Pilots who race and fly stunts through video goggles want a small quadcopter that arrives assembled, needing only their own battery and hand-held radio. It flies on 5-inch propellers and shows the pilot a live forward view. Because the craft pitches steeply at speed, the pilot must be able to set the camera's upward angle. Crashes are part of the sport. A broken arm has to be changed beside the track with hand tools and no soldering iron. Flying is outdoors, in dry weather and dust.

Pilots also fit parts from the trade, so the common mounting sizes below are fixed.

The maker is a small model-aircraft firm with a general workshop and an assembly bench. Its suppliers cast, mould, print, machine, form and coat metals and plastics, cut sheet of all kinds, assemble electronics and sell catalogue parts.

| Item | Target or limit |
|---|---|
| Yearly volume | 1,000 |
| Works cost, without battery | 120 euros at most |
| Mass, without battery | 350 g at most |
| Outline, propellers turning | 300 mm long, 340 mm wide at most |
| Static thrust, in bursts | 9 N per propeller |
| Supply | 14.8 V four-cell pack, XT60 plug, 890 W lasting |
| Load strapped on top | 0.3 kg; 18 N at 6 g |
| Battery strap | 20 mm wide, 2 mm thick |
| Camera | 28 mm wide, M2 side screws, set from 15° to 40° up |
| Circuit boards | 30.5 mm square pattern, M3 |
| Video transmitter | 20 mm square pattern, M2 |
| Motor mounting | M3 cross, 16 by 19 mm |
| Propeller bore | 5 mm |

## Design

**What the frame has to carry**

Four propellers at 9 N give 36 N. I aim for 310 g, so with 0.3 kg on top the craft weighs 0.61 × 9.81 = 6.0 N and has six times its weight in thrust. Two load cases size the frame: 9 N upward at each arm's end, and 18 N downward on the deck. Crash loads can't be bounded, so parts that break must come off easily.

**Four discs around a camera**

The blades sweep about 128 mm and turn level with the top deck and the camera mount, whose outer faces are 34 mm apart. A square X with a 230 mm wheelbase would bring each disc to 17.4 mm from the centre line, 0.4 mm from the mount. A square at the 300 mm limit has a 243 mm wheelbase and 5 mm of clearance, but its arms bend nearly 30% more.

I keep the 230 mm wheelbase and set the arms 51° off the long axis. The axes then stand 145 mm apart lengthwise and 179 mm across. Each disc clears the mount by 8.4 mm, and discs on one side clear each other by 17 mm.

**Arms that come off**

A single X-shaped plate has fewer joints, but one broken arm means stripping the craft. Four separate arms lie between a 2 mm lower plate and a 2 mm main plate. Two M3 screws hold each, running up into broaching nuts in the main plate. One of the two also carries a corner of the board stack. The arm's motor holes are slots that take either the 16 or the 19 mm spacing, so one arm shape, turned over, serves both diagonals.

**Sheet: price against stiffness**

Aluminium arms would weigh about 20.7 g each against 10.5 g in phenolic laminate. The extra 41 g would use up the whole margin to 350 g. Carbon-epoxy is light and stiff but costs several times as much, and the cost aim decides for phenolic laminate in all five kinds of plate.

Strength allows it. At the arm screw the section is 8.7 by 5 mm, and 9 N × 81.7 mm over 36.2 mm³ gives 20 MPa, against about 100 MPa for the sheet. Stiffness is the price. With 75.5 mm free and about 7 GPa, the tip rises 1.8 mm at full thrust. With 41 g of motor and propeller there, the arm rings near 55 Hz.

The plates are drilled and routed in one set-up. Inside corners need a radius, and slots that take square tabs get drilled corners.

**From thrust to current**

I estimate that 9 N needs 0.12 N m at 21,000 rpm in still air, and that the propeller reaches 26,000 rpm in fast flight. A motor of 2,300 rpm/V gives 4.15 mN m per ampere, so 30 A gives 0.125 N m, for about ten seconds. A lasting 20 A gives 0.083 N m. With the bridges on for three quarters of the time, four motors then draw 60 A, or 888 W at 14.8 V. A geared motor would add wearing teeth in the dust, so the propeller sits directly on an outrunner.

**A motor around a bought stator**

Winding needs its own machines, so the 22 by 6 mm stator, magnets and bearings are bought. Base, bell cap, ring and shaft are turned. At 4,000 of each a year, die casting would need tools and still leave the bearing and shaft seats to machine.

- The 7075 base holds two shielded 4 × 9 × 4 mm bearings, 7.5 mm apart between centres. Thrust pulls the shaft up; its end screw, washer and shim pass the load to the lower bearing and a shoulder in the base.
- The 7075 cap centres a mild steel ring on a spigot. Fourteen teeth space the magnets and take their torque.
- The hardened stainless shaft is pressed into the cap. Clockwise rotors have left-hand threads and the others right-hand, so every nut tightens in use.

**Propellers at 26,000 rpm**

One blade weighs about 1.27 g with its centre at 31 mm. It pulls with 290 N, or 12 MPa over the 24 mm² root. I estimate a peak near 38 MPa at the root with thrust added, still to be tested. Polycarbonate yields near 60 MPa and bends before it breaks, but its fatigue strength is far lower. The root's life isn't shown: spin tests must prove it before release, or the root must be thicker. Four thousand thin twisted propellers a year justify two injection moulds, one for each hand.

**A camera between two plates**

A moulded pod would need another tool. Two routed 3 mm plates stand 28 mm apart and clamp the camera by its side screws. Two turned aluminium posts join them, and the lens meets these at about 12.5° and 44.7°. The lens front stays nearly 3 mm inside the plates' edge.

Tabs lock the plates to both decks. The main plate's shoulders stand 0.05 mm proud of the posts' ends on each side, and a land under the top plate stands 0.05 mm above the standoff. Tightening the screws therefore clamps the plates both sideways and downward.

**Boards, leads and strap**

Four speed controllers on the arms would add mass there and make the arms ring lower still. One board drives all four motors instead, with the flight controller above it on rubber grommets. The highest socket ends 2.85 mm below the top plate, so the 2 mm strap passes.

Three 20 AWG wires run along each arm, held by tape. Two 14 AWG leads join the XT60, and a cable tie through the main plate takes the pull. The flight controller's sockets all differ in their number of ways, so no lead fits another's place. Camera, transmitter, receiver and antenna are bought.

**Building and mending**

1. Press the nuts into the main plate; screw on arms, lower plate and standoffs.
2. Build and balance the motors, and screw them on.
3. Fit and solder the speed controller, tie the leads, then add the receiver, flight controller and transmitter.
4. Close the camera plates on their tabs.
5. Fit the top plate, test without propellers, then fit these.

To change an arm, take off the top plate and that corner's stack nut, cut the tape, and remove four motor screws and two root screws. That corner's board spacers come loose and go back with the new arm. The motor stays wired.

**Check against the brief**

The two current limits under Supply are set in the boards' software and have no shape in the model. No craft is released until both are set and tested.

- Outline: met, 273 by 307 mm.
- Mass: 310 g by estimate, without the strap; to be weighed with it.
- Thrust: to be tested. 9 N is a burst rating. The estimates leave only 4% of torque in hand; if thrust falls short, the propeller needs less pitch.
- Supply: to be tested; 888 W by calculation. The speed controller would lose an estimated 18 W, which only fast flight can cool, so it mustn't run at full load on the bench. It senses its own heat and eases the motor current before its parts overheat, at a threshold to be found by test. Its temperature in flight is to be tested. Bursts of 120 A exceed the plug's lasting 60 A, so the flight controller brings the pack current back to 60 A after ten seconds; how hot the plug and its leads get in such a burst, straight after a lasting 60 A, is to be tested.
- Load on top: strength met. With all 18 N on the strap line, the section beside the window sees 30 MPa, or 60 MPa if notches double it, against about 100 MPa for the sheet. Sag is to be tested: a plain 30 mm strip over the 65 mm span gives about 0.6 mm at the strap, more with the window cut out, and the strap has only 0.85 mm to spare.
- Camera angle: met, 12.5° to 44.7°.
- Arm change without soldering: met.
- Dust: not shown. The bearings are shielded, but the bell caps' windows and the boards are open; runs in dust must show whether they need covers or coating.
- Strap: there is room for it at rest, with 0.85 mm to spare; under full load to be tested, together with the sag. If it touches a socket, the top plate must be thicker. The strap itself isn't in the model yet and must be added, since pilots bring only battery and radio.
- Mounting sizes: met. Boards 30.5 mm with M3, transmitter 20 mm with M2, camera 28 mm with M2 side screws, motors 16 by 19 mm with M3, propeller bore 5 mm.
- Cost: not costed; suppliers' prices must be added up against the 120 euros before release. Phenolic sheet, one arm shape and a camera mount without a mould serve it. Complete bought motors fit the same cross and should be priced against ours.

The main weakness is arm stiffness. A 55 Hz arm can upset the gyro's control loop. No craft should be sold before flight tests settle this. If they fail, the five kinds of plate must be cut from carbon-epoxy to the same drawings, at a higher cost; at 55 GPa the arms bend about an eighth as far. The 0.2 mm air gap also leaves little room for a bent shaft, and there is no fuse or switch: the plug isolates.

design.py (build123d, millimetres) builds the pieces and their assembly, and ends with product, the parts list, where each made piece names the folder of its shop programs. Its other words: bodies: what moves as one, the first standing still; joins: how the copies of a body hold; joints: a tree, each at 0 in the pose drawn; holds_by: the pair that keeps a setting, or hand, or load; flexible: thin and springy; stops: copies that meet at the end of a range; cables: drawn only; order: each copy with the way it comes from, and how far; show: about six seconds of the product at work; in_place: wound, tied or threaded where it sits; carries: the load of its use; yearly: how many are made in a year; spec: the ratings, loads, sizes and flows of such a product; drives: what moves each axis; tools: tool points with their payload; balances: it walks, flies, swims or balances. Part 1 of 2:

FILE: design.py
"""Five-inch FPV quadcopter: a wide-X plate frame, four 2206 outrunners, a board stack and a tilting camera."""
from functools import cache
from math import acos, asin, atan2, cos, degrees, hypot, radians, sin, sqrt, tan

from build123d import *


# ---------------------------------------------------------------- fasteners
M2, M3, M5 = 2.0, 3.0, 5.0
M2_PITCH, M3_PITCH, M5_PITCH = 0.4, 0.5, 0.8
M2_CLEAR, M3_CLEAR = 2.2, 3.2
BUTTON_H = 1.65  # head of an ISO 7380 M3; the craft stands on these
PRESS_NUT_D, PRESS_NUT_H, PRESS_NUT_DEEP = 5.56, 1.5, 1.5  # broaching nut KF2-M3
PRESS_NUT_HOLE, PRESS_NUT_KNURL, PRESS_NUT_TEETH = 4.25, 4.68, 18  # its knurl cuts its own splines in the drilled hole
PROP_NUT_H, PROP_NUT_FLANGE, NYLON_SUNK = 8.0, 11.4, 0.5
STACK_SCREW_L, STACK_NUT_H = 26.0, 1.8  # they end 3 under the top plate, clear of the battery strap

# ---------------------------------------------------------------- frame
WHEELBASE = 230.0
ARM_ANGLE = 51.0  # from the long axis
MOTOR_R = WHEELBASE / 2
CORNERS = [(-1, -1), (1, -1), (1, 1), (-1, 1)]  # rotors 1 to 4: rear right, front right, front left, rear left
LOWER_T, ARM_T, MAIN_T, TOP_T, CAGE_T = 2.0, 5.0, 2.0, 2.0, 3.0
STANDOFF_D, STANDOFF_L = 5.0, 20.0
Z_LOWER = BUTTON_H
Z_ARM = Z_LOWER + LOWER_T
Z_MAIN = Z_ARM + ARM_T
Z_DECK = Z_MAIN + MAIN_T
Z_TOP = Z_DECK + STANDOFF_L
STANDOFFS = [(-72, -9.5), (-72, 9.5), (-30, -15), (-30, 15), (35, 0)]
STACK_PITCH = 30.5  # the standard flight-stack pattern, M3
ARM_BOLT = (21.5, 25.5)
STACK_HOLES = [(sx * STACK_PITCH / 2, sy * STACK_PITCH / 2) for sx, sy in CORNERS]
ARM_BOLTS = [(sx * ARM_BOLT[0], sy * ARM_BOLT[1]) for sx, sy in CORNERS]
VTX_X, VTX_PITCH = -53.0, 20.0  # the standard 20 mm pattern, M2
VTX_HOLES = [(VTX_X + sx * VTX_PITCH / 2, sy * VTX_PITCH / 2) for sx, sy in CORNERS]
TAB_PLAY = 0.1  # a side, between a tab and its slot
RELIEF_D, RELIEF_IN = 1.5, 0.2  # drilled corners of the tab slots, and at the tabs' roots
SLOT_LEAD = 0.3  # lead-in under the top plate's slots
INSIDE_R = 1.0  # least inside corner of a routed outline

ARM_W, ARM_ROOT_W, ARM_NOSE = 10.0, 12.0, 20.5
ARM_BUTT = 0.05  # gap of each mitre from the centre lines
ARM_RELIEF_D = 7.0  # under the shaft's end
MOTOR_PATTERN = (16.0, 19.0)  # the standard M3 cross of 22xx motors
LOBE_END, LOBE_W, WAIST_Y = 39.5, 12.0, 20.0  # the plates' lobes over the arm roots

TAIL_X, NOSE_X = -76.0, 45.0
TAIL = [(-70.7, 3.6, 5), (TAIL_X, 6.6, 3), (TAIL_X, 12.8, 3.4)]  # x, y, corner radius
TOP_SIDE = [(-33, 18.3, 60), (-18.7, 18.7, 3), (-16.7, 17.8, 3), (3.7, 17.8, 4), (7.5, 19.5, 6), (NOSE_X, 20.6, 5.5)]
WINDOW_X, WINDOW_AF = 8.3, 20.5
CHEVRONS = [(-19.0, 1), (-10.7, 1), (26.8, -1)]  # x of the point, and the way the legs go
CHEVRON_LEG, CHEVRON_ANGLE, VENT_W = 8.7, 60.0, 2.0
STRAP_X, STRAP_Y, STRAP_L, STRAP_W = -6.5, 15.0, 22.5, 2.5
VENT_X, VENT_PITCH, VENT_ROWS, VENT_L = -57.3, 7.7, 10.0, 4.7
TIE_SLOT = (-51.0, 12.4, 17.5, 7.0)  # x, y, length, angle

CAGE_GAP = 28.0  # for a full-size camera
CAGE_REAR = 34.0
MAIN_NOSE = 54.0
# The cage is clamped both ways. Its posts draw the plates onto shoulders of the main plate, which stand SIDE_NIP proud of the posts' ends;
# the front standoff draws the top plate onto a land over each main tab, which stands TOP_NIP proud of the standoff's end.
SIDE_NIP, TOP_NIP = 0.05, 0.05
MAIN_TAB, TOP_TAB = (39.0, 49.0), (33.5, 40.0)
# Side view of the cage: x, and height over the main plate.
PIVOT = (60.5, 13.3)
POSTS = [(69.0, 35.2), (81.0, 8.0)]
CAGE_FOOT = -5.8
CAGE_STEP = NOSE_X + 0.4
CAGE_FRONT = [(CAGE_REAR, CAGE_FOOT, 2), (53, CAGE_FOOT, 20), (84.4, 4.4, 4.5), (87.8, 25.2, 28), (69.6, 40.1, 5), (CAGE_STEP, STANDOFF_L + 1.6, 0.5)]
CAGE_BACK = [(28, STANDOFF_L, 1), (CAGE_REAR, 7.5, 25)]
CAGE_WINDOW = [(65.6, 6.5, 2), (79, 10.3, 1.5), (80.2, 22.3, 17), (70, 32.5, 2.5), (58.8, 23.9, 2), (66, 17.1, 9)]
CAGE_SLOTS = [((49.6, 21.0), (64, 31.5)), ((37, 11.4), (42, 11.4))]
CAGE_SLOT_W = 2.4
CAGE_HOLE = (40.3, 3.2)
TILT_SLOT_R, TILT_SLOT_FROM, TILT_SLOT_ARC = 9.5, 163.0, 87.0
POST_WAIST, POST_END, POST_TAPER = 4.2, 5.5, 2.5
TAPPED_DEEP, DRILLED_DEEP, M3_CORE, MOUTH = 7.0, 8.2, 2.5, 0.2  # in standoffs and posts
EDGE = 0.3

# ---------------------------------------------------------------- motor, z from the top of the arm
BASE_D, BASE_T, BASE_SCALLOP_R, BASE_CHAMFER = 26.0, 3.0, 6.0, 0.6
BEARING_BORE, BEARING_D, BEARING_W, BEARING_INNER = 4.0, 9.0, 4.0, 5.6  # 684ZZ
BEARING_STOP_D = 7.8
TUBE_D, TUBE_STEP_D, TUBE_TOP = 11.0, 12.0, 12.5
BEARING_Z = (1.0, TUBE_TOP - BEARING_W)
STATOR_D, STATOR_H, STATOR_Z, TEETH, TOOTH_W = 22.0, 6.0, 5.5, 12, 1.6
STATOR_YOKE_D, SHOE_T, SLOT_MOUTH = 13.4, 0.7, 1.3
COIL_END = 1.8
AIR_GAP, GLUE = 0.2, 0.02
BELL_D, RING_BORE, RING_Z, RING_H = 28.0, 26.0, 5.3, 8.0
RING_CHAMFER, RING_LEAD, CAP_CHAMFER = 0.4, 0.2, 0.5
MAGNETS, MAGNET_W, MAGNET_H, MAGNET_LEAD = 14, 4.2, 6.0, 0.3
COMB_H, COMB_PLAY = 2.0, 0.03  # the cap's teeth between the magnets, and their play a side
CAP_Z = RING_Z + RING_H
MAGNET_TOP = STATOR_Z + MAGNET_H
COMB_Z = MAGNET_TOP - COMB_H
CAP_RIM_TOP, CAP_CONE_D, CAP_CONE_TOP = 14.0, 25.0, 19.0
CAP_INNER_D, CAP_INNER_Z, CAP_ROOF_D, CAP_ROOF = 23.0, 13.2, 13.0, 16.2
SEAT_D, SEAT_Z = 12.0, 20.0
SERRATIONS, SERRATION_DEEP = 18, 0.3  # vee grooves in the propeller's seat
SPOKES, SPOKE_W, WINDOW_IN_R, WINDOW_OUT_R, WINDOW_CORNER = 3, 3.4, 6.2, 11.3, 1.2
SPOKE_SLOT_R, SPOKE_SLOT_L, SPOKE_SLOT_W = 7.9, 3.0, 1.3
SHAFT_PRESS, BEARING_PRESS = 0.03, 0.01  # interference on the diameter
SPIGOT_D = RING_BORE - 2 * GLUE  # the ring is bonded on; the gap lets the cap grow as it warms
JOURNAL_D = BEARING_BORE - 0.01  # it slides through the bearings by hand
BEARING_SEAT_D = BEARING_D - BEARING_PRESS
SHAFT_SEAT_D, COLLAR_D, COLLAR_T = 5.5, 7.5, 1.2
SHIM_T, WASHER_T, END_FLOAT = 0.3, 0.3, 0.1  # the end screw seats on the shaft, so that it puts no load on the balls
SHAFT_END = BEARING_Z[0] - SHIM_T - END_FLOAT
STUD_CHAMFER, STUD_CENTRE_D = 0.5, 2.0
SHANK_D = M5 - 0.03  # the stud's plain part, which centres the propeller
RELIEF_Z, RELIEF_W, RELIEF_ROOT = 24.0, 2.0, 3.9  # thread relief
END_TAPPED, END_DRILLED, M2_CORE = 5.5, 7.0, 1.6
SPOKE_ANGLES = [54, 45, 105, 11]

# ---------------------------------------------------------------- propeller, z from its seat
PROP_BLADES, HUB_D, HUB_H, PROP_BORE, DRAFT = 3, 13.6, 7.5, 5.0, 1.0  # the standard 5 mm bore, on a straight core pin
HUB_POCKET_R, HUB_POCKET_W, HUB_POCKET_ARC, HUB_POCKET_DEEP = 4.6, 1.4, 40.0, 5.0  # between the blades
HUB_BARREL, ROOT_BLEND = 0.1, 1.5  # the hub narrows so much to each end, for draft; the radius all round a blade's root
SHAFT_TOP = SEAT_Z + HUB_H + PROP_NUT_H  # the stud ends level with its nut, so that full thread passes the whole nylon ring
# Along a blade: radius; y and z of the leading edge; y and z of the trailing edge; thickness; thickness of the trailing edge.
BLADE = [
    (3.5, 4.6, 4.7, -4.6, 2.1, 2.8, 1.6), (8, 4.6, 5.1, -6.6, 0.8, 2.5, 1.3), (12, 5.1, 5.5, -8.6, -0.6, 2.2, 1.0),
    (18, 5.8, 5.8, -9.9, -2.1, 2.0, 0.7), (26, 6.0, 5.4, -9.6, -2.3, 1.8, 0.7), (36, 5.4, 4.4, -8.0, -1.9, 1.6, 0.7),
    (46, 4.8, 3.3, -7.1, -1.4, 1.5, 0.7), (53, 4.2, 2.5, -7.0, -1.3, 1.4, 0.7), (57.5, 3.4, 1.8, -7.3, -1.5, 1.4, 0.7),
    (60.4, 1.9, 1.0, -7.7, -1.9, 1.4, 0.7), (62.3, -1.2, -0.3, -8.0, -2.3, 1.3, 0.7), (63.4, -5.5, -1.9, -8.2, -2.7, 1.3, 0.7)]  # the tip is thick enough to fill
PROP_ANGLES = [3, 4, 18, 79]

# ---------------------------------------------------------------- electronics
RATED_AMPS, PEAK_AMPS = 20, 30  # in each motor: lasting, and in bursts
BOARD_W, BOARD_T, BOARD_R = 37.0, 1.6, 3.25
ESC_TAIL, ESC_TAIL_W = 4.5, 23.0  # carries the battery pads
SPACER_D, LOWER_SPACER, UPPER_SPACER = 6.0, 3.0, 5.0
GROMMET_D, GROMMET_NECK, GROMMET_LIP, GROMMET_TOP = 6.0, 4.0, 1.5, 1.0
Z_ESC = Z_DECK + PRESS_NUT_H + LOWER_SPACER
Z_ESC_TOP = Z_ESC + BOARD_T
Z_FC = Z_ESC_TOP + UPPER_SPACER + GROMMET_LIP
Z_FC_TOP = Z_FC + BOARD_T
PHASE_PAD_X, PHASE_PAD_Y = (2.0, 6.0, 10.0), 16.7
SOLDER_W, SOLDER_H = 2.6, 2.2
BATTERY_PAD = (-20.0, 6.2)  # plus lies on the right
CAN_D, CAN_L, CAN_X, CAN_PITCH, CAN_LEAD_D, CAN_HOLE_X, CAN_HOLE_D = 10.0, 12.5, -26.5, 5.0, 0.6, -21.3, 0.8  # its vent has 3.5 free
CAN_PAD, CAN_SUNK = (11.0, 6.0, 1.0), 0.25  # foam tape under the can
CAN_Z = CAN_PAD[2] - CAN_SUNK + CAN_D / 2  # over the main plate
TIE_X, TIE_W, TIE_T, TIE_HEAD = CAN_X - CAN_L / 2, 2.5, 1.0, (4.7, 5.0, 3.6)  # round the can and the battery leads
SOCKET_H, SOCKET_BACK, SOCKET_MOUTH, SOCKET_DEEP = 2.95, 1.7, 2.55, 3.0  # JST SH, side entry, 1 mm pitch
SOCKET_R = 15.2
PLUG_H, PLUG_OUT, PLUG_GRIP = 1.9, 2.0, 0.04
# Sockets of the flight controller: ways, x, y, the way the mouth faces.
# No two have the same number of ways, so that no lead fits another's socket; the receiver's fifth way stays empty
# The video lead is plugged so that the board comes out without a soldering iron, and a corner of its socket lies under the window
FC_SOCKETS = {"camera": (3, SOCKET_R, -6.0, 0), "video": (4, SOCKET_R, 8.0, 0), "receiver": (5, -SOCKET_R, -6.5, 180),
              "right": (6, -2.2, -SOCKET_R, 270), "left": (7, -6.3, SOCKET_R, 90)}
HARNESS_WAYS = 8
VTX_SPACER, VTX_T, VTX_W, VTX_EAR_D = 6.0, 1.6, 21.0, 5.6
Z_VTX = Z_DECK + VTX_SPACER
Z_VTX_TOP = Z_VTX + VTX_T
COAX_AT, COAX_RISE, COAX_D, COAX_L, COAX_HEADING = (-61.5, 3.0), 1.3, 1.2, 35.5, 167.5
DIPOLE_TURN, DIPOLE_SLEEVE, DIPOLE_WHIP = 6.5, (5.0, 14.0), (2.8, 16.5)  # diameter, length
RECEIVER, RECEIVER_AT, TAPE_T = (9.5, 4.5, 11.0), (-34.2, -9.3), 0.8  # its antenna faces the open side
XT60_L, XT60_W, XT60_H, XT60_PITCH, XT60_PIN, XT60_CUP_D = 16.0, 15.7, 8.1, 7.2, 3.5, 4.2  # the XT60 standard
XT60_AT, XT60_HEADING, XT60_DROOP, XT60_ROLL = (-110.3, -13.2, 14.8), 203.0, 11.0, -30.0
LEAD_D, LEAD_SLEEVE_L, PHASE_D, PHASE_PITCH, SIGNAL_D = 3.4, 13.0, 1.8, 2.0, 0.7
LEAD_ON_CAN = CAN_Z + sqrt((CAN_D + LEAD_D) ** 2 - LEAD_D ** 2) / 2  # the two leads lie side by side on the can
SLEEVE_WALL, SLEEVE_LEAN, PHASE_BEND = 0.35, (0.0, 2.0), 5.6
WRAP_FROM, WRAP_TO, WRAP_T, WRAP_VEER, WRAP_RISE = 43.0, 62.0, 0.3, 1.8, 1.6
SLEEVE_FROM, SLEEVE_L = 95.0, 7.0

# ---------------------------------------------------------------- camera, x along its line of sight from the pivot
CAMERA_TILT = 37.0
CAMERA_W, CAMERA_BACK, CAMERA_COVER = 26.5, -3.5, 2.0
CAMERA_NECK_D, CAMERA_NECK = 15.5, 13.0
BACK_SCREW_D, BACK_SCREW_L, BACK_SCREW_PITCH = 1.4, 5.0, (22.0, 16.0)
SENSOR_BOARD_T, CAMERA_SCREW_L = 1.2, 8.0
LENS_THREAD, LENS_D, LENS_FRONT, LOCK_RING_D, LOCK_RING_T = 12.0, 15.0, 21.0, 16.6, 2.5  # M12 x 0.5 lens


# ================================================================ helpers
def outline(corners):
    """A face through corners (x, y, radius), each rounded by its radius."""
    with BuildSketch() as shape:
        Polygon(*[corner[:2] for corner in corners], align=None)
        for x, y, radius in corners:
            if radius:
                fillet(shape.vertices().sort_by_distance((x, y, 0))[0], radius)
    return shape.sketch


def both_sides(half):
    """The corners of a left half, from tail to nose, completed by their mirror image."""
    return [(x, -y, radius) for x, y, radius in half] + half[::-1]


def turned(x, y, angle):
    return x * cos(radians(angle)) - y * sin(radians(angle)), x * sin(radians(angle)) + y * cos(radians(angle))


def relief_points(x, y, length, width):
    return [(x + sx * (length / 2 - RELIEF_IN), y + sy * (width / 2 - RELIEF_IN)) for sx, sy in CORNERS]


def tab_slot(x, y, length, width):
    """A slot whose corners are drilled out, so that a square tab seats."""
    with BuildSketch() as slot:
        with Locations((x, y)):
            Rectangle(length, width)
        with Locations(*relief_points(x, y, length, width)):
            Circle(RELIEF_D / 2)
    return slot.sketch


def lobe(side):
    """Corners of the plates' lobe over the front left arm root: side 1 is the flank toward the craft's side."""
    return (*turned(LOBE_END, side * LOBE_W / 2, ARM_ANGLE), 3)


WAIST_X = (WAIST_Y - LOBE_W / 2 / cos(radians(ARM_ANGLE))) / tan(radians(ARM_ANGLE))
LOBE_FLANK = [(WAIST_X, WAIST_Y, 6), lobe(1), lobe(-1)]
REAR_FLANK = [(-x, y, radius) for x, y, radius in LOBE_FLANK[::-1]]
TOP_SLOTS = [(sum(TOP_TAB) / 2, side * (CAGE_GAP + CAGE_T) / 2, TOP_TAB[1] - TOP_TAB[0] + 2 * TAB_PLAY, CAGE_T + 2 * TAB_PLAY) for side in (-1, 1)]
CAGE_TAB_SLOT = (sum(MAIN_TAB) / 2, -MAIN_T / 2 - TAB_PLAY, MAIN_TAB[1] - MAIN_TAB[0] + 2 * TAB_PLAY, MAIN_T + 2 * TAB_PLAY)  # its upper edge rests on the tab
SHOULDER_X, SHOULDER_Y, LAND_Z = CAGE_REAR - TAB_PLAY, CAGE_GAP / 2 + SIDE_NIP, STANDOFF_L + TOP_NIP
MAIN_RELIEFS = [(x + way * RELIEF_IN, side * (SHOULDER_Y + RELIEF_IN)) for side in (-1, 1) for x, way in ((SHOULDER_X, 1), (MAIN_TAB[0], -1), (MAIN_TAB[1], 1))]
CAGE_RELIEFS = [(x + way * RELIEF_IN, z + RELIEF_IN) for x, z, way in ((TOP_TAB[0], STANDOFF_L, -1), (TOP_TAB[1], LAND_Z, 1), (CAGE_STEP, LAND_Z, -1))]
MOTOR_HOLES = [turned(MOTOR_PATTERN[k % 2] / 2, 0, 45 + 90 * k) for k in range(4)]


# ================================================================ frame
def make_top_plate():
    with BuildPart() as plate:
        with BuildSketch():
            add(outline(both_sides(TAIL + TOP_SIDE)))
        extrude(amount=TOP_T)
        with BuildSketch() as window:
            with Locations((WINDOW_X, 0)):
                RegularPolygon(WINDOW_AF / 2, 6, major_radius=False)
            fillet(window.vertices(), 1.5)
        extrude(amount=TOP_T, mode=Mode.SUBTRACT)
        with BuildSketch():
            for x, way in CHEVRONS:
                for side in (-1, 1):
                    dx, dy = turned(CHEVRON_LEG, 0, side * CHEVRON_ANGLE)
                    SlotCenterPoint((x + way * dx / 2, dy / 2), (x, 0), VENT_W)
            with Locations((STRAP_X, 0)), GridLocations(0, 2 * STRAP_Y, 1, 2):
                SlotOverall(STRAP_L, STRAP_W)
            with Locations((VENT_X, 0)), GridLocations(VENT_PITCH, VENT_ROWS, 3, 2):
                SlotOverall(VENT_L, VENT_W)
        extrude(amount=TOP_T, mode=Mode.SUBTRACT)
        for slot in TOP_SLOTS:
            extrude(tab_slot(*slot), amount=TOP_T, dir=(0, 0, 1), mode=Mode.SUBTRACT)
            with BuildSketch(), Locations(slot[:2]):
                Rectangle(slot[2] + 2 * SLOT_LEAD, slot[3] + 2 * SLOT_LEAD)
            extrude(amount=2 * SLOT_LEAD, taper=45, mode=Mode.SUBTRACT)
        with Locations(*STANDOFFS):
            Hole(M3_CLEAR / 2)
    return plate.part


def main_outline():
    outer = CAGE_GAP / 2 + CAGE_T
    front = [(27.4, outer, 4), (SHOULDER_X, outer, EDGE), (SHOULDER_X, SHOULDER_Y, 0), (MAIN_TAB[0], SHOULDER_Y, 0), (MAIN_TAB[0], outer, EDGE),
             (MAIN_TAB[1], outer, EDGE), (MAIN_TAB[1], SHOULDER_Y, 0), (MAIN_NOSE, SHOULDER_Y, 1)]
    return outline(both_sides(TAIL + [(-27.8, 18.6, 3)] + REAR_FLANK + LOBE_FLANK + front))


def make_main_plate():
    with BuildPart() as plate:
        with BuildSketch():
            add(main_outline())
            with Locations((TIE_X, 0)), GridLocations(0, CAN_D + 2 * TIE_T, 1, 2):
                SlotCenterToCenter(TIE_W + 0.5, 2 * TIE_T, mode=Mode.SUBTRACT)  # for the cable tie
            x, y, length, angle = TIE_SLOT
            for side in (-1, 1):
                with Locations((x, side * y)):
                    SlotOverall(length, STRAP_W, rotation=side * angle, mode=Mode.SUBTRACT)
        extrude(amount=MAIN_T)
        with Locations(*STANDOFFS):
            Hole(M3_CLEAR / 2)
        with Locations(*STACK_HOLES, *ARM_BOLTS):
            Hole(PRESS_NUT_HOLE / 2)
        with Locations(*MAIN_RELIEFS):
            Hole(RELIEF_D / 2)
        with Locations(*VTX_HOLES):
            Hole(M2_CLEAR / 2)
    return plate.part


def make_lower_plate():
    end_x, end_y = 21.0, 13.0
    with BuildPart() as plate:
        with BuildSketch():
            add(outline(both_sides([(-end_x, end_y, 8)] + REAR_FLANK + LOBE_FLANK + [(end_x, end_y, 8)])))
        extrude(amount=LOWER_T)
        with Locations(*STACK_HOLES, *ARM_BOLTS):
            Hole(M3_CLEAR / 2)
    return plate.part


def make_arm():
    """Along x from the craft's centre. It is turned over for the other diagonal."""
    half, root = ARM_W / 2, ARM_ROOT_W / 2
    slope, tip = tan(radians(ARM_ANGLE)), 3.0
    mitre = lambda y: (y * slope + ARM_BUTT / cos(radians(ARM_ANGLE)) if y > 0 else -y / slope + ARM_BUTT / sin(radians(ARM_ANGLE)), y, 0.5)
    side = [(LOBE_END - 6, root, 40), (WRAP_FROM - 1, half, 30), (MOTOR_R - 18, half, 16), (MOTOR_R - 8.5, 11.0, 3), (MOTOR_R - 0.5, 9.6, 22),
            (MOTOR_R + 7.5, 11.0, 3), (MOTOR_R + 13, 7, 12), (MOTOR_R + ARM_NOSE, 4.2, 5)]
    with BuildPart() as arm:
        with BuildSketch():
            add(outline([mitre(-tip), mitre(-root)] + both_sides(side) + [mitre(root), mitre(tip / slope ** 2)]))
            with Locations((MOTOR_R, 0)):
                with PolarLocations(sum(MOTOR_PATTERN) / 4, 4, 45):
                    SlotCenterToCenter((MOTOR_PATTERN[1] - MOTOR_PATTERN[0]) / 2, M3_CLEAR, mode=Mode.SUBTRACT)
                Circle(ARM_RELIEF_D / 2, mode=Mode.SUBTRACT)
            add(outline([(MOTOR_R + 8.5, -3.6, 1.3), (MOTOR_R + 17, 0, 1.7), (MOTOR_R + 8.5, 3.6, 1.3)]), mode=Mode.SUBTRACT)
        extrude(amount=ARM_T)
        with Locations(*[turned(*hole, -ARM_ANGLE) for hole in (STACK_HOLES[2], ARM_BOLT)]):
            Hole(M3_CLEAR / 2)
    return arm.part


def cage_outline():
    top = STANDOFF_L + TOP_T
    tab = [(CAGE_STEP, LAND_Z, 0), (TOP_TAB[1], LAND_Z, 0), (TOP_TAB[1], top, EDGE), (TOP_TAB[0], top, EDGE), (TOP_TAB[0], STANDOFF_L, 0)]
    return outline(CAGE_FRONT + tab + CAGE_BACK)


def make_cage_plate():
    """Drawn flat: x as in the craft, y the height over the main plate."""
    with BuildPart() as plate:
        with BuildSketch():
            add(cage_outline())
            add(outline(CAGE_WINDOW), mode=Mode.SUBTRACT)
            add(tab_slot(*CAGE_TAB_SLOT), mode=Mode.SUBTRACT)
            for start, end in CAGE_SLOTS:
                SlotCenterPoint((Vector(start) + Vector(end)) / 2, end, CAGE_SLOT_W, mode=Mode.SUBTRACT)
            SlotArc(Edge.make_circle(TILT_SLOT_R, Plane(origin=PIVOT), TILT_SLOT_FROM, TILT_SLOT_FROM + TILT_SLOT_ARC), M2_CLEAR, mode=Mode.SUBTRACT)
        extrude(amount=CAGE_T)
        with Locations(*POSTS, CAGE_HOLE):
            Hole(M3_CLEAR / 2)
        with Locations(PIVOT):
            Hole(M2_CLEAR / 2)
        with Locations(*CAGE_RELIEFS):
            Hole(RELIEF_D / 2)
    return plate.part


def pillar(side, length):
    """A turned pillar with a tapped M3 hole in each end. side: (radius, z) up to its middle."""
    r, point = STANDOFF_D / 2, M3_CORE / 2 / tan(radians(59))
    half = [(0, DRILLED_DEEP + point), (M3_CORE / 2, DRILLED_DEEP), (M3_CORE / 2, TAPPED_DEEP), (M3 / 2, TAPPED_DEEP), (M3 / 2, MOUTH), (M3 / 2 + MOUTH, 0), (r - EDGE, 0), (r, EDGE), *side]
    with BuildPart() as part:
        with BuildSketch(Plane.XZ):
            Polygon(*half, *[(radius, length - z) for radius, z in half[::-1]], align=None)
        revolve(axis=Axis.Z)
    return part.part


def make_standoff():
    return pillar([], STANDOFF_L)


def make_cage_post():
    return pillar([(STANDOFF_D / 2, POST_END), (POST_WAIST / 2, POST_END + POST_TAPER)], CAGE_GAP)


# ================================================================ motor
def make_motor_base():
    r, tube, seat, stop = BASE_D / 2, TUBE_D / 2 - GLUE, BEARING_SEAT_D / 2, BEARING_STOP_D / 2
    lower_stop = BEARING_Z[0] + BEARING_W
    with BuildPart() as base:
        with BuildSketch(Plane.XZ):
            Polygon((seat + EDGE, 0), (r - EDGE, 0), (r, EDGE), (r, BASE_T - BASE_CHAMFER), (r - BASE_CHAMFER, BASE_T), (TUBE_STEP_D / 2, BASE_T), (TUBE_STEP_D / 2, STATOR_Z),
                    (tube, STATOR_Z), (tube, TUBE_TOP - EDGE), (tube - EDGE, TUBE_TOP), (seat + EDGE, TUBE_TOP), (seat, TUBE_TOP - EDGE), (seat, BEARING_Z[1]),
                    (stop, BEARING_Z[1]), (stop, lower_stop), (seat, lower_stop), (seat, EDGE), align=None)
        revolve(axis=Axis.Z)
        with PolarLocations(r, 4):  # between the four legs
            Cylinder(BASE_SCALLOP_R, 2 * BASE_T, mode=Mode.SUBTRACT)
        with Locations(*MOTOR_HOLES):
            Hole(M3 / 2)
    return base.part


def make_stator_core():
    with BuildPart() as core:
        with BuildSketch(Plane.XY.offset(STATOR_Z)):
            Circle(STATOR_D / 2)
            Circle(STATOR_D / 2 - SHOE_T, mode=Mode.SUBTRACT)
            with PolarLocations(STATOR_D / 2, TEETH, 180 / TEETH):
                Rectangle(4 * SHOE_T, SLOT_MOUTH, mode=Mode.SUBTRACT)
            with PolarLocations((STATOR_D + TUBE_D) / 4, TEETH):
                Rectangle((STATOR_D - TUBE_D) / 2 - SHOE_T, TOOTH_W)
            Circle(STATOR_YOKE_D / 2)
            Circle(TUBE_D / 2, mode=Mode.SUBTRACT)
        extrude(amount=STATOR_H)
    return core.part


def make_stator_winding():
    """Twelve coils of three bands each, and the ring of wire that links them."""
    start, band, middle = STATOR_YOKE_D / 2 + 0.05, 1.1, STATOR_Z + STATOR_H / 2
    with BuildPart() as coil:
        for k, (width, end) in enumerate([(3.4, COIL_END - 0.4), (3.9, COIL_END), (4.3, COIL_END - 0.3)]):
            with BuildSketch(Plane.YZ.offset(start + k * band)), Locations((0, middle)):
                SlotOverall(STATOR_H + 2 * end, width, rotation=90)
                Rectangle(TOOTH_W, STATOR_H, mode=Mode.SUBTRACT)
            extrude(amount=band)
    with BuildPart() as winding:
        with PolarLocations(0, TEETH):
            add(coil.part)
        with BuildSketch(Plane.XY.offset(STATOR_Z - COIL_END - 0.1)):
            Circle(start + 2.5 * band)
            Circle(start + 0.6 * band, mode=Mode.SUBTRACT)
        extrude(amount=1)
    return winding.part


def make_bearing_outer():
    with BuildPart() as ring:
        Cylinder(BEARING_D / 2, BEARING_W, align=(Align.CENTER, Align.CENTER, Align.MIN))
        Hole(BEARING_INNER / 2 + 0.05)
        with Locations((0, 0, 0), (0, 0, BEARING_W)):
            Cylinder(3.7, 0.6, mode=Mode.SUBTRACT)  # the shields lie below the faces
    return ring.part


def sleeve(outside, bore, length):
    with BuildPart() as part:
        with BuildSketch():
            Circle(outside / 2)
            Circle(bore / 2, mode=Mode.SUBTRACT)
        extrude(amount=length)
    return part.part


def make_bearing_inner():
    return sleeve(BEARING_INNER, BEARING_BORE, BEARING_W)


def make_flux_ring():
    with BuildPart() as ring:
        with BuildSketch(Plane.XY.offset(RING_Z)):
            Circle(BELL_D / 2)
            Circle(RING_BORE / 2, mode=Mode.SUBTRACT)
        extrude(amount=RING_H)
        chamfer(ring.edges().group_by(Axis.Z)[0].sort_by(SortBy.RADIUS)[-1], RING_CHAMFER)
        chamfer(ring.edges().group_by(Axis.Z)[-1].sort_by(SortBy.RADIUS)[0], RING_LEAD)
    return ring.part


def make_magnet():
    """An arc with parallel sides, which slides into the cap's comb."""
    with BuildPart() as magnet:
        with BuildSketch(Plane.XY.offset(STATOR_Z)):
            Circle(RING_BORE / 2 - GLUE)
            Circle(STATOR_D / 2 + AIR_GAP, mode=Mode.SUBTRACT)
            Rectangle(RING_BORE, MAGNET_W, align=(Align.MIN, Align.CENTER), mode=Mode.INTERSECT)
        extrude(amount=MAGNET_H)
        chamfer(magnet.edges().filter_by(Axis.X).group_by(Axis.Z)[-1], MAGNET_LEAD)
    return magnet.part


def cap_windows():
    with BuildSketch() as windows:
        Circle(WINDOW_OUT_R)
        Circle(WINDOW_IN_R, mode=Mode.SUBTRACT)
        with PolarLocations(WINDOW_OUT_R, SPOKES):
            Rectangle(2 * WINDOW_OUT_R, SPOKE_W, mode=Mode.SUBTRACT)
        fillet(windows.vertices(), WINDOW_CORNER)
        with PolarLocations(SPOKE_SLOT_R, SPOKES):
            SlotOverall(SPOKE_SLOT_L, SPOKE_SLOT_W)
    return windows.sketch


def make_bell_cap():
    """The flux ring goes over its spigot as far as the rim. The spigot ends in a comb, which spaces the magnets and takes their torque."""
    r, spigot, bore = BELL_D / 2, SPIGOT_D / 2, SHAFT_SEAT_D / 2
    with BuildPart() as cap:
        with BuildSketch(Plane.XZ):
            Polygon((CAP_INNER_D / 2, COMB_Z), (spigot - EDGE, COMB_Z), (spigot, COMB_Z + EDGE), (spigot, CAP_Z), (r, CAP_Z), (r, CAP_RIM_TOP - CAP_CHAMFER), (r - CAP_CHAMFER, CAP_RIM_TOP),
                    (CAP_CONE_D / 2, CAP_RIM_TOP), (SEAT_D / 2, CAP_CONE_TOP), (SEAT_D / 2, SEAT_Z), (bore, SEAT_Z), (bore, CAP_ROOF + EDGE), (bore + EDGE, CAP_ROOF),
                    (CAP_ROOF_D / 2, CAP_ROOF), (CAP_INNER_D / 2, CAP_INNER_Z), align=None)
        revolve(axis=Axis.Z)
        extrude(cap_windows(), amount=SEAT_Z, dir=(0, 0, 1), mode=Mode.SUBTRACT)
        with BuildSketch(Plane.XY.offset(COMB_Z)), PolarLocations((CAP_INNER_D + RING_BORE) / 4, MAGNETS):
            Rectangle(RING_BORE - CAP_INNER_D, MAGNET_W + 2 * COMB_PLAY)
        extrude(amount=COMB_H, mode=Mode.SUBTRACT)
        with Locations((0, 0, SEAT_Z)), PolarLocations((SEAT_D + SHAFT_SEAT_D) / 4, SERRATIONS):
            Box((SEAT_D - SHAFT_SEAT_D) / 2 + 1, SERRATION_DEEP * sqrt(2), SERRATION_DEEP * sqrt(2), rotation=(45, 0, 0), mode=Mode.SUBTRACT)
    return cap.part


def make_shaft():
    """The same shape takes a right-hand or a left-hand M5 thread."""
    journal, seat, stud, point = JOURNAL_D / 2, (SHAFT_SEAT_D + SHAFT_PRESS) / 2, M5 / 2, M2_CORE / 2 / tan(radians(59))
    with BuildPart() as shaft:
        with BuildSketch(Plane.XZ):
            Polygon((0, SHAFT_END + END_DRILLED + point), (M2_CORE / 2, SHAFT_END + END_DRILLED), (M2_CORE / 2, SHAFT_END + END_TAPPED), (M2 / 2, SHAFT_END + END_TAPPED),
                    (M2 / 2, SHAFT_END), (journal - EDGE, SHAFT_END), (journal, SHAFT_END + EDGE), (journal, TUBE_TOP), (SHAFT_SEAT_D / 2, TUBE_TOP),
                    (SHAFT_SEAT_D / 2, CAP_ROOF - COLLAR_T), (COLLAR_D / 2, CAP_ROOF - COLLAR_T), (COLLAR_D / 2, CAP_ROOF), (seat, CAP_ROOF), (seat, SEAT_Z - 0.8),
                    (SHANK_D / 2, SEAT_Z - EDGE), (SHANK_D / 2, RELIEF_Z), (RELIEF_ROOT / 2, RELIEF_Z), (RELIEF_ROOT / 2, RELIEF_Z + RELIEF_W), (stud, RELIEF_Z + RELIEF_W),
                    (stud, SHAFT_TOP - STUD_CHAMFER), (stud - STUD_CHAMFER, SHAFT_TOP), (STUD_CENTRE_D / 2, SHAFT_TOP), (0, SHAFT_TOP - STUD_CENTRE_D / 2), align=None)
        revolve(axis=Axis.Z)
    return shaft.part


def make_shim():
    return sleeve(BEARING_INNER, BEARING_BORE + 0.05, SHIM_T)


# ================================================================ propeller
def camber(row, s):
    """The point (y, z) of a blade's mean line, s from 0 at the leading edge to 1 at the trailing edge."""
    y0, z0, y1, z1 = row[1:5]
    return y0 + s * (y1 - y0), z0 + s * (z1 - z0) + 0.2 * (y0 - y1) * s * (1 - s)


def aerofoil(row):
    """A round nose, the thickest place at about two fifths of the chord, and a land on the trailing edge."""
    def skin(s, side):
        y, z = camber(row, s)
        half = (row[5] - row[6] / 2) * 1.3 * sqrt(s) * (1 - s) + row[6] / 2 * sqrt(s)
        return Vector(row[0], y, z + side * half)
    steps = [1, 0.8, 0.6, 0.4, 0.22, 0.1, 0.025]
    points = [skin(s, 1) for s in steps] + [skin(0, 0)] + [skin(s, -1) for s in steps[::-1]]
    run = [-sqrt(s) for s in steps] + [0] + [sqrt(s) for s in steps[::-1]]
    return Face(Wire([Edge.make_spline(points, parameters=run), Edge.make_line(points[-1], points[0])]))


@cache
def make_propeller_ccw():
    """It turns anticlockwise seen from above. The hub is drawn twice as high to take the roots' blends, and then faced."""
    low, high, end = -HUB_H / 2, 1.5 * HUB_H, HUB_D / 2 - 4 * HUB_BARREL
    with BuildPart() as blade:
        loft([aerofoil(row) for row in BLADE])
    with BuildPart() as prop:
        with BuildSketch(Plane.XZ.rotated((0, 0, 55))):
            with BuildLine():
                ThreePointArc((end, low), (HUB_D / 2, HUB_H / 2), (end, high))
                Polyline((end, high), (0, high), (0, low), (end, low))
            make_face()
        revolve(axis=Axis.Z)
        with PolarLocations(0, PROP_BLADES):
            add(blade.part)
        fillet(prop.edges().filter_by(GeomType.BSPLINE).filter_by(lambda edge: hypot(*tuple(edge @ 0.5)[:2]) < HUB_D / 2 + 0.1), ROOT_BLEND)
        with Locations((0, 0, -HUB_H / 2), (0, 0, 1.5 * HUB_H)):
            Cylinder(HUB_D / 2 + ROOT_BLEND, HUB_H, mode=Mode.SUBTRACT)
        Hole(PROP_BORE / 2)
        pocket = Edge.make_circle(HUB_POCKET_R, Plane.XY, -HUB_POCKET_ARC / 2, HUB_POCKET_ARC / 2)
        with BuildSketch(), PolarLocations(0, PROP_BLADES, 180 / PROP_BLADES):
            SlotArc(pocket, HUB_POCKET_W)
        extrude(amount=HUB_POCKET_DEEP, taper=DRAFT, mode=Mode.SUBTRACT)
    return prop.part


def make_propeller_cw():
    anticlockwise = make_propeller_ccw()
    with BuildPart() as prop:
        add(anticlockwise)
        mirror(about=Plane.XZ, mode=Mode.REPLACE)
    return prop.part


def make_prop_nut():
    with BuildPart() as nut:
        with BuildSketch():
            RegularPolygon(4, 6, major_radius=False)
        extrude(amount=5.6)
        with BuildSketch(Plane.XZ):
            Polygon((0, 0), (PROP_NUT_FLANGE / 2, 0), (PROP_NUT_FLANGE / 2, 1), (3.9, 2), (3.9, PROP_NUT_H - 0.7), (3.3, PROP_NUT_H), (0, PROP_NUT_H), align=None)
        revolve(axis=Axis.Z)
        Hole(M5 / 2)
        with Locations((0, 0, PROP_NUT_H)):
            Cylinder(3, 2 * NYLON_SUNK, mode=Mode.SUBTRACT)  # down to the nylon ring
    return nut.part


# ================================================================ boards
def esc_outline():
    w = BOARD_W / 2
    return outline(both_sides([(-w - ESC_TAIL, ESC_TAIL_W / 2, 1.5), (-w, ESC_TAIL_W / 2, INSIDE_R), (-w, w, BOARD_R), (w, w, BOARD_R)]))


def make_esc_board():
    with BuildPart() as board:
        extrude(esc_outline(), amount=BOARD_T, dir=(0, 0, 1))
        with Locations(*STACK_HOLES):
            Hole(M3_CLEAR / 2)
        with Locations((CAN_HOLE_X, 0)), GridLocations(0, CAN_PITCH, 1, 2):
            Hole(CAN_HOLE_D / 2)
    return board.part


def make_flight_board():
    with BuildPart() as board:
        with BuildSketch():
            RectangleRounded(BOARD_W, BOARD_W, BOARD_R)
        extrude(amount=BOARD_T)
        with Locations(*STACK_HOLES):
            Hole(GROMMET_NECK / 2)
    return board.part


def make_grommet():
    with BuildPart() as grommet:
        for z, height in ((-GROMMET_LIP, GROMMET_LIP), (BOARD_T, GROMMET_TOP)):
            with Locations((0, 0, z)):
                Cylinder(GROMMET_D / 2, height, align=(Align.CENTER, Align.CENTER, Align.MIN))
        Cylinder(GROMMET_NECK / 2, BOARD_T, align=(Align.CENTER, Align.CENTER, Align.MIN))
        Hole(M3 / 2 + 0.05)
    return grommet.part


def make_socket(ways):
    """It stands on z = 0 and opens toward +x."""
    with BuildPart() as socket:
        with Locations((SOCKET_MOUTH, 0, SOCKET_H / 2)):
            Box(SOCKET_MOUTH + SOCKET_BACK, ways + 2, SOCKET_H, align=(Align.MAX, Align.CENTER, Align.CENTER))
            Box(SOCKET_DEEP, ways + 0.6, PLUG_H, align=(Align.MAX, Align.CENTER, Align.CENTER), mode=Mode.SUBTRACT)
    return socket.part


def make_plug(ways):
    with BuildPart() as plug:
        with Locations((SOCKET_MOUTH, 0, SOCKET_H / 2)):
            Box(SOCKET_DEEP, ways + 0.6 + PLUG_GRIP, PLUG_H, align=(Align.MAX, Align.CENTER, Align.CENTER))
            Box(PLUG_OUT, ways + 2, PLUG_H + 0.7, align=(Align.MIN, Align.CENTER, Align.CENTER))
    return plug.part


def make_capacitor():
    """It lies behind the speed controller; its leads are bent up into the board. z from the main plate."""
    z, low, top = CAN_Z, Z_ESC - Z_DECK - 1.3, Z_ESC_TOP - Z_DECK + 0.3
    with BuildPart() as can:
        with BuildSketch(Plane.YZ.offset(CAN_X)), Locations((0, z)):
            Circle(CAN_D / 2)
        extrude(amount=-CAN_L)
        fillet(can.edges().filter_by(GeomType.CIRCLE), 0.6)
        for y in (-CAN_PITCH / 2, CAN_PITCH / 2):
            with BuildLine() as lead:
                FilletPolyline((CAN_X - 1, y, z), (CAN_X + 2, y, z), (CAN_X + 3, y, low), (CAN_HOLE_X, y, low), (CAN_HOLE_X, y, top), radius=0.7)
            with BuildSketch(Plane(origin=(CAN_X - 1, y, z), z_dir=(1, 0, 0))):
                Circle(CAN_LEAD_D / 2)
            sweep(path=lead.line)
    return can.part


def make_capacitor_pad():
    """Foam tape, into which the tie draws the can. x from the tie."""
    with BuildPart() as pad:
        Box(*CAN_PAD, align=(Align.CENTER, Align.CENTER, Align.MIN))
        with Locations((0, 0, CAN_Z)):
            Cylinder(CAN_D / 2, CAN_L, rotation=(0, 90, 0), mode=Mode.SUBTRACT)
    return pad.part


def make_cable_tie():
    """Through the main plate, round the capacitor and over both battery leads: it takes the pull on the plug. Its head lies under the plate."""
    can, lead = CAN_D / 2, LEAD_D / 2
    lean = atan2(LEAD_ON_CAN - CAN_Z, lead) - acos((can - lead) / (can + lead))  # of the straight from the can to a lead
    half = [(can, -MAIN_T, 0), (can, CAN_Z + can * tan(lean / 2), can), (lead + lead * tan(radians(45) - lean / 2), LEAD_ON_CAN + lead, lead)]
    bundle = outline(half + [(-y, z, radius) for y, z, radius in half[::-1]])
    with BuildPart() as tie:
        with BuildSketch(Plane.YZ):
            add(bundle)
            offset(amount=TIE_T)
            add(bundle, mode=Mode.SUBTRACT)
        extrude(amount=TIE_W / 2, both=True)
        with Locations((0, can + 2 * TIE_T, -MAIN_T)):
            Box(*TIE_HEAD, align=(Align.CENTER, Align.MAX, Align.MAX))
    return tie.part


def make_solder_joint():
    """The bright bead in which a phase wire ends on its pad."""
    with BuildPart() as bead:
        Box(SOLDER_W, SOLDER_W, SOLDER_H, align=(Align.CENTER, Align.CENTER, Align.MIN))
        fillet(bead.edges() - bead.edges().group_by(Axis.Z)[0], 1.1)
    return bead.part


def make_vtx_board():
    with BuildPart() as board:
        with BuildSketch() as shape:
            Rectangle(VTX_W, VTX_W)
            with GridLocations(VTX_PITCH, VTX_PITCH, 2, 2):
                Circle(VTX_EAR_D / 2)
            fillet(shape.vertices().filter_by(lambda v: min(abs(v.X), abs(v.Y)) < VTX_PITCH / 2 - 1), 1.5)
        extrude(amount=VTX_T)
        with GridLocations(VTX_PITCH, VTX_PITCH, 2, 2):
            Hole(M2_CLEAR / 2)
        with Locations((-3.5, -8.6, VTX_T), (3.5, -8.6, VTX_T), (0, 8.6, VTX_T)):  # channel button, coil and regulator
            Box(4, 2.8, 1.6, align=(Align.CENTER, Align.CENTER, Align.MIN))
    return board.part


def make_vtx_shield():
    with BuildPart() as can:
        with BuildSketch(Plane.XY.offset(VTX_T)):
            RectangleRounded(12.5, 13, 0.6)
        extrude(amount=2)
        offset(amount=-0.3, openings=can.faces().sort_by(Axis.Z)[0])
    return can.part


def make_antenna():
    """From its foot on the transmitter: coaxial lead along x, then the dipole's sleeve and whip in heat-shrink."""
    (sleeve_d, sleeve_l), (whip_d, whip_l) = DIPOLE_SLEEVE, DIPOLE_WHIP
    with BuildPart() as dipole:
        with BuildSketch() as side:
            Polygon((-0.5, 0), (-0.5, 1.5), (1.5, 1.5), (2, sleeve_d / 2), (sleeve_l - 2, sleeve_d / 2), (sleeve_l + 0.5, whip_d / 2),
                    (sleeve_l + whip_l, whip_d / 2), (sleeve_l + whip_l, 0), align=None)
            fillet(side.vertices().filter_by(lambda v: v.Y > 2), 0.8)
        revolve(axis=Axis.X)
    with BuildPart() as antenna:
        Cylinder(1.3, COAX_RISE + 0.9, align=(Align.CENTER, Align.CENTER, Align.MIN))
        with BuildSketch(Plane.YZ), Locations((0, COAX_RISE)):
            Circle(COAX_D / 2)
        extrude(amount=COAX_L)
        with Locations(Location((COAX_L, 0, COAX_RISE), (0, 0, DIPOLE_TURN)) * Rot(0, 5, 0)):
            add(dipole.part)
    return antenna.part


def make_receiver():
    with BuildPart() as receiver:
        Box(*RECEIVER, align=(Align.CENTER, Align.CENTER, Align.MIN))
        fillet(receiver.edges().filter_by(Axis.X), 1)
    return receiver.part


def make_foam_tape():
    with BuildPart() as tape:
        Box(*RECEIVER[:2], TAPE_T, align=(Align.CENTER, Align.CENTER, Align.MIN))
    return tape.part


# ================================================================ battery plug, x from the face where the leads enter; plus lies at +y
def xt60_section(wall):
    w, h, bevel = XT60_W / 2 - wall, XT60_H / 2 - wall, 2.6 - 0.6 * wall
    return Plane.YZ * outline([(w, -h, 0.5), (w, h, 0.5), (bevel - w, h, 0.5), (-w, h - bevel, 0.5), (-w, bevel - h, 0.5), (bevel - w, -h, 0.5)])


def make_xt60_housing():
    with BuildPart() as housing:
        extrude(xt60_section(0), amount=XT60_L, dir=(1, 0, 0))
        extrude(Pos(XT60_L) * xt60_section(0.8), amount=8, dir=(-1, 0, 0), mode=Mode.SUBTRACT)
        with Locations((3.4, 0.8, XT60_H / 2), (3.4, 0.8, -XT60_H / 2)):
            Box(5, 10, 0.8, mode=Mode.SUBTRACT)  # finger grips
        for diameter, depth in ((XT60_PIN, XT60_L), (5.6, 2)):
            with BuildSketch(Plane.YZ), GridLocations(XT60_PITCH, 0, 2, 1):
                Circle(diameter / 2)
            extrude(amount=depth, mode=Mode.SUBTRACT)
    return housing.part


def make_xt60_pin():
    with BuildPart() as pin:
        with BuildSketch():
            Polygon((-2, 0), (-2, XT60_CUP_D / 2), (2, XT60_CUP_D / 2), (2, XT60_PIN / 2), (XT60_L - 2, XT60_PIN / 2), (XT60_L - 1.2, 1), (XT60_L - 1.2, 0), align=None)
        revolve(axis=Axis.X)
        with Locations((XT60_L, 0, 0)):
            Box(12, 0.4, XT60_PIN + 1, mode=Mode.SUBTRACT)  # slit, so that it springs
    return pin.part


def make_lead_sleeve(lean):
    """Shrunk on the pin's cup and on the lead, which leaves it lean to one side."""
    r = LEAD_D / 2 + 0.1
    with BuildPart() as shrink:
        for wall, mode in ((SLEEVE_WALL, Mode.ADD), (0, Mode.SUBTRACT)):
            for x, y, radius in ((2, 0, XT60_CUP_D / 2), (-2.5, 0, XT60_CUP_D / 2), (-5, lean / 9, r), (-LEAD_SLEEVE_L, lean, r)):
                with BuildSketch(Plane.YZ.offset(x)), Locations((y, 0)):
                    Circle(radius + wall)
            loft(ruled=True, mode=mode)
    return shrink.part


# ================================================================ dressing of the phase wires, x along the arm, z from its top
def wrap_section(x, veer, rise, grow):
    half, bundle, top = ARM_W / 2 + grow, PHASE_PITCH + PHASE_D / 2 + 0.1 + grow, PHASE_D + 0.2 + rise + grow
    points = [(-half, -ARM_T - grow), (half, -ARM_T - grow), (half, 0.4 + grow / 2), (veer + bundle, top), (veer - bundle, top), (-half, 0.4 + grow / 2)]
    return Face(Wire.make_polygon([(x, y, z) for y, z in points]))

def make_wire_wrap(side):
    """Cloth tape round the arm and its three wires, which veer to one side at its inner end."""
    middle = WRAP_FROM + 8
    with BuildPart() as wrap:
        for grow, mode in ((WRAP_T, Mode.ADD), (0, Mode.SUBTRACT)):
            loft([wrap_section(WRAP_FROM, side * WRAP_VEER, WRAP_RISE, grow), wrap_section(middle, 0, 0, grow), wrap_section(WRAP_TO, 0, 0, grow)], ruled=True, mode=mode)
    return wrap.part


def make_motor_sleeve():
    with BuildPart() as shrink:
        with BuildSketch(Plane.YZ.offset(SLEEVE_FROM)), Locations((0, PHASE_D / 2 + 0.4)):
            SlotCenterToCenter(2 * PHASE_PITCH, PHASE_D + 0.8)
            SlotCenterToCenter(2 * PHASE_PITCH, PHASE_D + 0.1, mode=Mode.SUBTRACT)
        extrude(amount=SLEEVE_L)
    return shrink.part


# ================================================================ camera
def make_camera_case():
    neck = CAMERA_NECK_D / 2
    with BuildPart() as case:
        with BuildSketch():
            with BuildLine():
                Polyline((-1, 18), (CAMERA_BACK, 18), (CAMERA_BACK, 0), (CAMERA_NECK, 0), (CAMERA_NECK, neck))
                Spline((CAMERA_NECK, neck), (9.2, neck + 1.2), (7, 12.5), (4.2, 15.2), (-1, 18))  # a hollow neck, then a round shoulder
            make_face()
        revolve(axis=Axis.X)
        with BuildSketch(Plane.YZ.offset(CAMERA_BACK)):
            RectangleRounded(CAMERA_W, CAMERA_W, 4)
        extrude(amount=CAMERA_NECK - CAMERA_BACK, mode=Mode.INTERSECT)
        fillet(case.faces().filter_by(GeomType.REVOLUTION)[0].edges().filter_by(GeomType.BSPLINE).filter_by(lambda e: e.bounding_box().max.X < 8), 1.3)
        with BuildSketch(Plane.XZ):
            Circle(2.8)
        extrude(amount=CAGE_GAP / 2, both=True)  # pivot bosses
        with BuildSketch(Plane.YZ.offset(CAMERA_BACK)):
            RectangleRounded(19, CAMERA_W - 3, 2)  # seat of the sensor board
        extrude(amount=SENSOR_BOARD_T, mode=Mode.SUBTRACT)
        with BuildSketch(Plane.YZ.offset(CAMERA_BACK)):
            RectangleRounded(17, CAMERA_W - 5, 1)  # room for its parts
        extrude(amount=7.5, mode=Mode.SUBTRACT)
        with BuildSketch(Plane.YZ.offset(CAMERA_BACK)), GridLocations(*BACK_SCREW_PITCH, 2, 2):
            Circle(BACK_SCREW_D / 2)
        extrude(amount=BACK_SCREW_L - CAMERA_COVER + 0.5, mode=Mode.SUBTRACT)
        Cylinder(LENS_THREAD / 2, 2 * CAMERA_NECK, rotation=(0, 90, 0), mode=Mode.SUBTRACT)
        Cylinder(M2 / 2, CAGE_GAP, rotation=(90, 0, 0), mode=Mode.SUBTRACT)
    return case.part


CAMERA_SOCKET, CAMERA_SOCKET_Z = CAMERA_BACK - CAMERA_COVER - 2, 5.0
BACK_SCREWS = [Location((CAMERA_BACK - CAMERA_COVER, sy * BACK_SCREW_PITCH[0] / 2, sz * BACK_SCREW_PITCH[1] / 2), (0, -90, 0)) for sy, sz in CORNERS]


def make_camera_back():
    with BuildPart() as back:
        with BuildSketch(Plane.YZ.offset(CAMERA_BACK)):
            RectangleRounded(CAMERA_W - 1, CAMERA_W - 1, 3.5)
        extrude(amount=-CAMERA_COVER)
        chamfer(back.edges().group_by(Axis.X)[0], 0.5)
        with Locations(*BACK_SCREWS):
            Hole(BACK_SCREW_D / 2 + 0.1, CAMERA_COVER)
        with Locations((CAMERA_SOCKET, 0, CAMERA_SOCKET_Z)):
            Box(2, 6.5, 3.4, align=(Align.MIN, Align.CENTER, Align.CENTER))  # three-way socket
    return back.part


def make_camera_board():
    with BuildPart() as board:
        with BuildSketch(Plane.YZ.offset(CAMERA_BACK)):
            RectangleRounded(18.8, CAMERA_W - 3.2, 2)
        extrude(amount=SENSOR_BOARD_T)
        with BuildSketch(Plane.YZ.offset(CAMERA_BACK)):
            Rectangle(8, 8)  # image sensor
        extrude(amount=2.6)
    return board.part


def make_lens_barrel():
    ring, r = CAMERA_NECK + LOCK_RING_T, LENS_D / 2
    with BuildPart() as barrel:
        with BuildSketch():
            Polygon((4.5, 3.5), (4.5, LENS_THREAD / 2), (CAMERA_NECK, LENS_THREAD / 2), (CAMERA_NECK, LOCK_RING_D / 2), (ring, LOCK_RING_D / 2), (ring, LENS_THREAD / 2),
                    (ring + 1, LENS_THREAD / 2), (ring + 1, r), (LENS_FRONT - 0.4, r), (LENS_FRONT, r - 0.4), (LENS_FRONT, 5.4), (LENS_FRONT - 0.8, 4.8),
                    (LENS_FRONT - 2.5, 4.8), (LENS_FRONT - 2.5, 3.5), align=None)
        revolve(axis=Axis.X)
        with BuildSketch(Plane.YZ.offset(CAMERA_NECK)), PolarLocations(LOCK_RING_D / 2, 24):
            Rectangle(0.9, 0.9)  # the lock ring's knurl
        extrude(amount=LOCK_RING_T, mode=Mode.SUBTRACT)
    return barrel.part


def make_lens_glass():
    with BuildPart() as glass:
        with BuildSketch():
            with BuildLine():
                Polyline((LENS_FRONT - 1.2, 4.8 - GLUE), (LENS_FRONT - 2.5, 4.8 - GLUE), (LENS_FRONT - 2.5, 0), (LENS_FRONT - 0.1, 0))
                TangentArc((LENS_FRONT - 0.1, 0), (LENS_FRONT - 1.2, 4.8 - GLUE), tangent=(0, 1))
            make_face()
        revolve(axis=Axis.X)
    return glass.part


# ================================================================ screws and nuts
@cache
def screw(thread, length, head_d, head_h, socket_af, domed):
    """The head bears on z = 0 and the shank points down."""
    r, tip = thread / 2, 0.12 * thread
    with BuildPart() as part:
        with BuildSketch(Plane.XZ):
            with BuildLine():
                Polyline((head_d / 2, 0.25), (head_d / 2, 0), (r, 0), (r, tip - length), (r - tip, -length), (0, -length), (0, head_h), (head_d * 0.22, head_h))
                if domed:
                    RadiusArc((head_d * 0.22, head_h), (head_d / 2, 0.25), head_d * 0.55)
                else:
                    Polyline((head_d * 0.22, head_h), (head_d / 2 - 0.2, head_h), (head_d / 2, head_h - 0.2), (head_d / 2, 0.25))
            make_face()
        revolve(axis=Axis.Z)
        with BuildSketch(Plane.XY.offset(head_h)):
            RegularPolygon(socket_af / 2, 6, major_radius=False)
        extrude(amount=-0.6 * head_h, mode=Mode.SUBTRACT)
    return part.part


def make_button_screw(length):
    return screw(M3, length, 5.7, BUTTON_H, 2.0, True)


def make_cap_screw(length):
    return screw(M2, length, 3.8, 2.0, 1.5, False)


def make_camera_screw():
    return screw(M2, CAMERA_SCREW_L, 3.6, 1.3, 1.3, True)


def make_back_screw():
    return screw(BACK_SCREW_D, BACK_SCREW_L, 2.4, 0.8, 0.9, True)


def make_press_nut():
    with BuildPart() as nut:
        Cylinder(PRESS_NUT_D / 2, PRESS_NUT_H, align=(Align.CENTER, Align.CENTER, Align.MIN))
        Cylinder(PRESS_NUT_HOLE / 2, PRESS_NUT_DEEP, align=(Align.CENTER, Align.CENTER, Align.MAX))
        with BuildSketch(), PolarLocations(PRESS_NUT_HOLE / 2 - 0.1, PRESS_NUT_TEETH):
            RegularPolygon((PRESS_NUT_KNURL - PRESS_NUT_HOLE) / 2 + 0.1, 3)
        extrude(amount=EDGE - PRESS_NUT_DEEP)
        Hole(M3 / 2)
    return nut.part


def hexagon(flats, thread, length):
    with BuildPart() as part:
        with BuildSketch():
            RegularPolygon(flats / 2, 6, major_radius=False)
        extrude(amount=length)
        Hole(thread / 2)
    return part.part


# ================================================================ places
def level(points, z, down=False):
    return [Location((x, y, z), (180 * down, 0, 0)) for x, y in points]


HEADINGS = [degrees(atan2(sy * sin(radians(ARM_ANGLE)), sx * cos(radians(ARM_ANGLE)))) for sx, sy in CORNERS]
ARM_TOPS = [Location((0, 0, Z_MAIN), (0, 0, heading)) for heading in HEADINGS]
ARMS = [top * (Pos(0, 0, -ARM_T) if sx == sy else Rot(180, 0, 0)) for top, (sx, sy) in zip(ARM_TOPS, CORNERS)]
MOTORS = [top * Pos(MOTOR_R, 0, 0) for top in ARM_TOPS]
BELLS = [Location(motor.position, (0, 0, angle)) for motor, angle in zip(MOTORS, SPOKE_ANGLES)]
PROPS = [Location(motor.position + (0, 0, SEAT_Z), (0, 0, angle)) for motor, angle in zip(MOTORS, PROP_ANGLES)]
CW, CCW = (0, 2), (1, 3)
CAMERA = Location((PIVOT[0], 0, Z_DECK + PIVOT[1]), (0, -CAMERA_TILT, 0))
XT60 = Pos(*XT60_AT) * Rot(0, 0, XT60_HEADING) * Rot(0, XT60_DROOP, 0) * Rot(XT60_ROLL, 0, 0)
POLES = [XT60 * Pos(0, side * XT60_PITCH / 2, 0) for side in (1, -1)]  # plus, minus
SOCKETS = {name: Location((x, y, Z_FC_TOP), (0, 0, angle)) for name, (_, x, y, angle) in FC_SOCKETS.items()}
HARNESS_ENDS = [Pos(SOCKET_R, 0, Z_ESC_TOP), Location((SOCKET_R, 0, Z_FC), (180, 0, 0))]


def cage_side(x, height, side):
    """On the outer face of a cage plate, z outward."""
    return Location((x, side * (CAGE_GAP / 2 + CAGE_T), Z_DECK + height), (-90 * side, 0, 0))


if __name__ == "__main__":
    arm, cage_plate, standoff, cage_post = make_arm(), make_cage_plate(), make_standoff(), make_cage_post()
    base, core, winding, outer, inner = make_motor_base(), make_stator_core(), make_stator_winding(), make_bearing_outer(), make_bearing_inner()
    cap, ring, magnet, shaft, shim = make_bell_cap(), make_flux_ring(), make_magnet(), make_shaft(), make_shim()
    prop_cw, prop_ccw, prop_nut, washer = make_propeller_cw(), make_propeller_ccw(), make_prop_nut(), sleeve(5, M2_CLEAR, WASHER_T)
    press_nut, grommet, stack_nut, vtx_spacer = make_press_nut(), make_grommet(), hexagon(5.5, M3, STACK_NUT_H), sleeve(4, M2_CLEAR, VTX_SPACER)
    lower_spacer, upper_spacer = sleeve(SPACER_D, M3_CLEAR, LOWER_SPACER), sleeve(SPACER_D, M3_CLEAR, UPPER_SPACER)
    wrap_a, wrap_b, motor_sleeve, pin = make_wire_wrap(-1), make_wire_wrap(1), make_motor_sleeve(), make_xt60_pin()
    harness_socket, harness_plug, bead = make_socket(HARNESS_WAYS), make_plug(HARNESS_WAYS), make_solder_joint()
    assembly = Compound(children=[
        Pos(0, 0, Z_MAIN) * make_main_plate(),  # Main plate-1
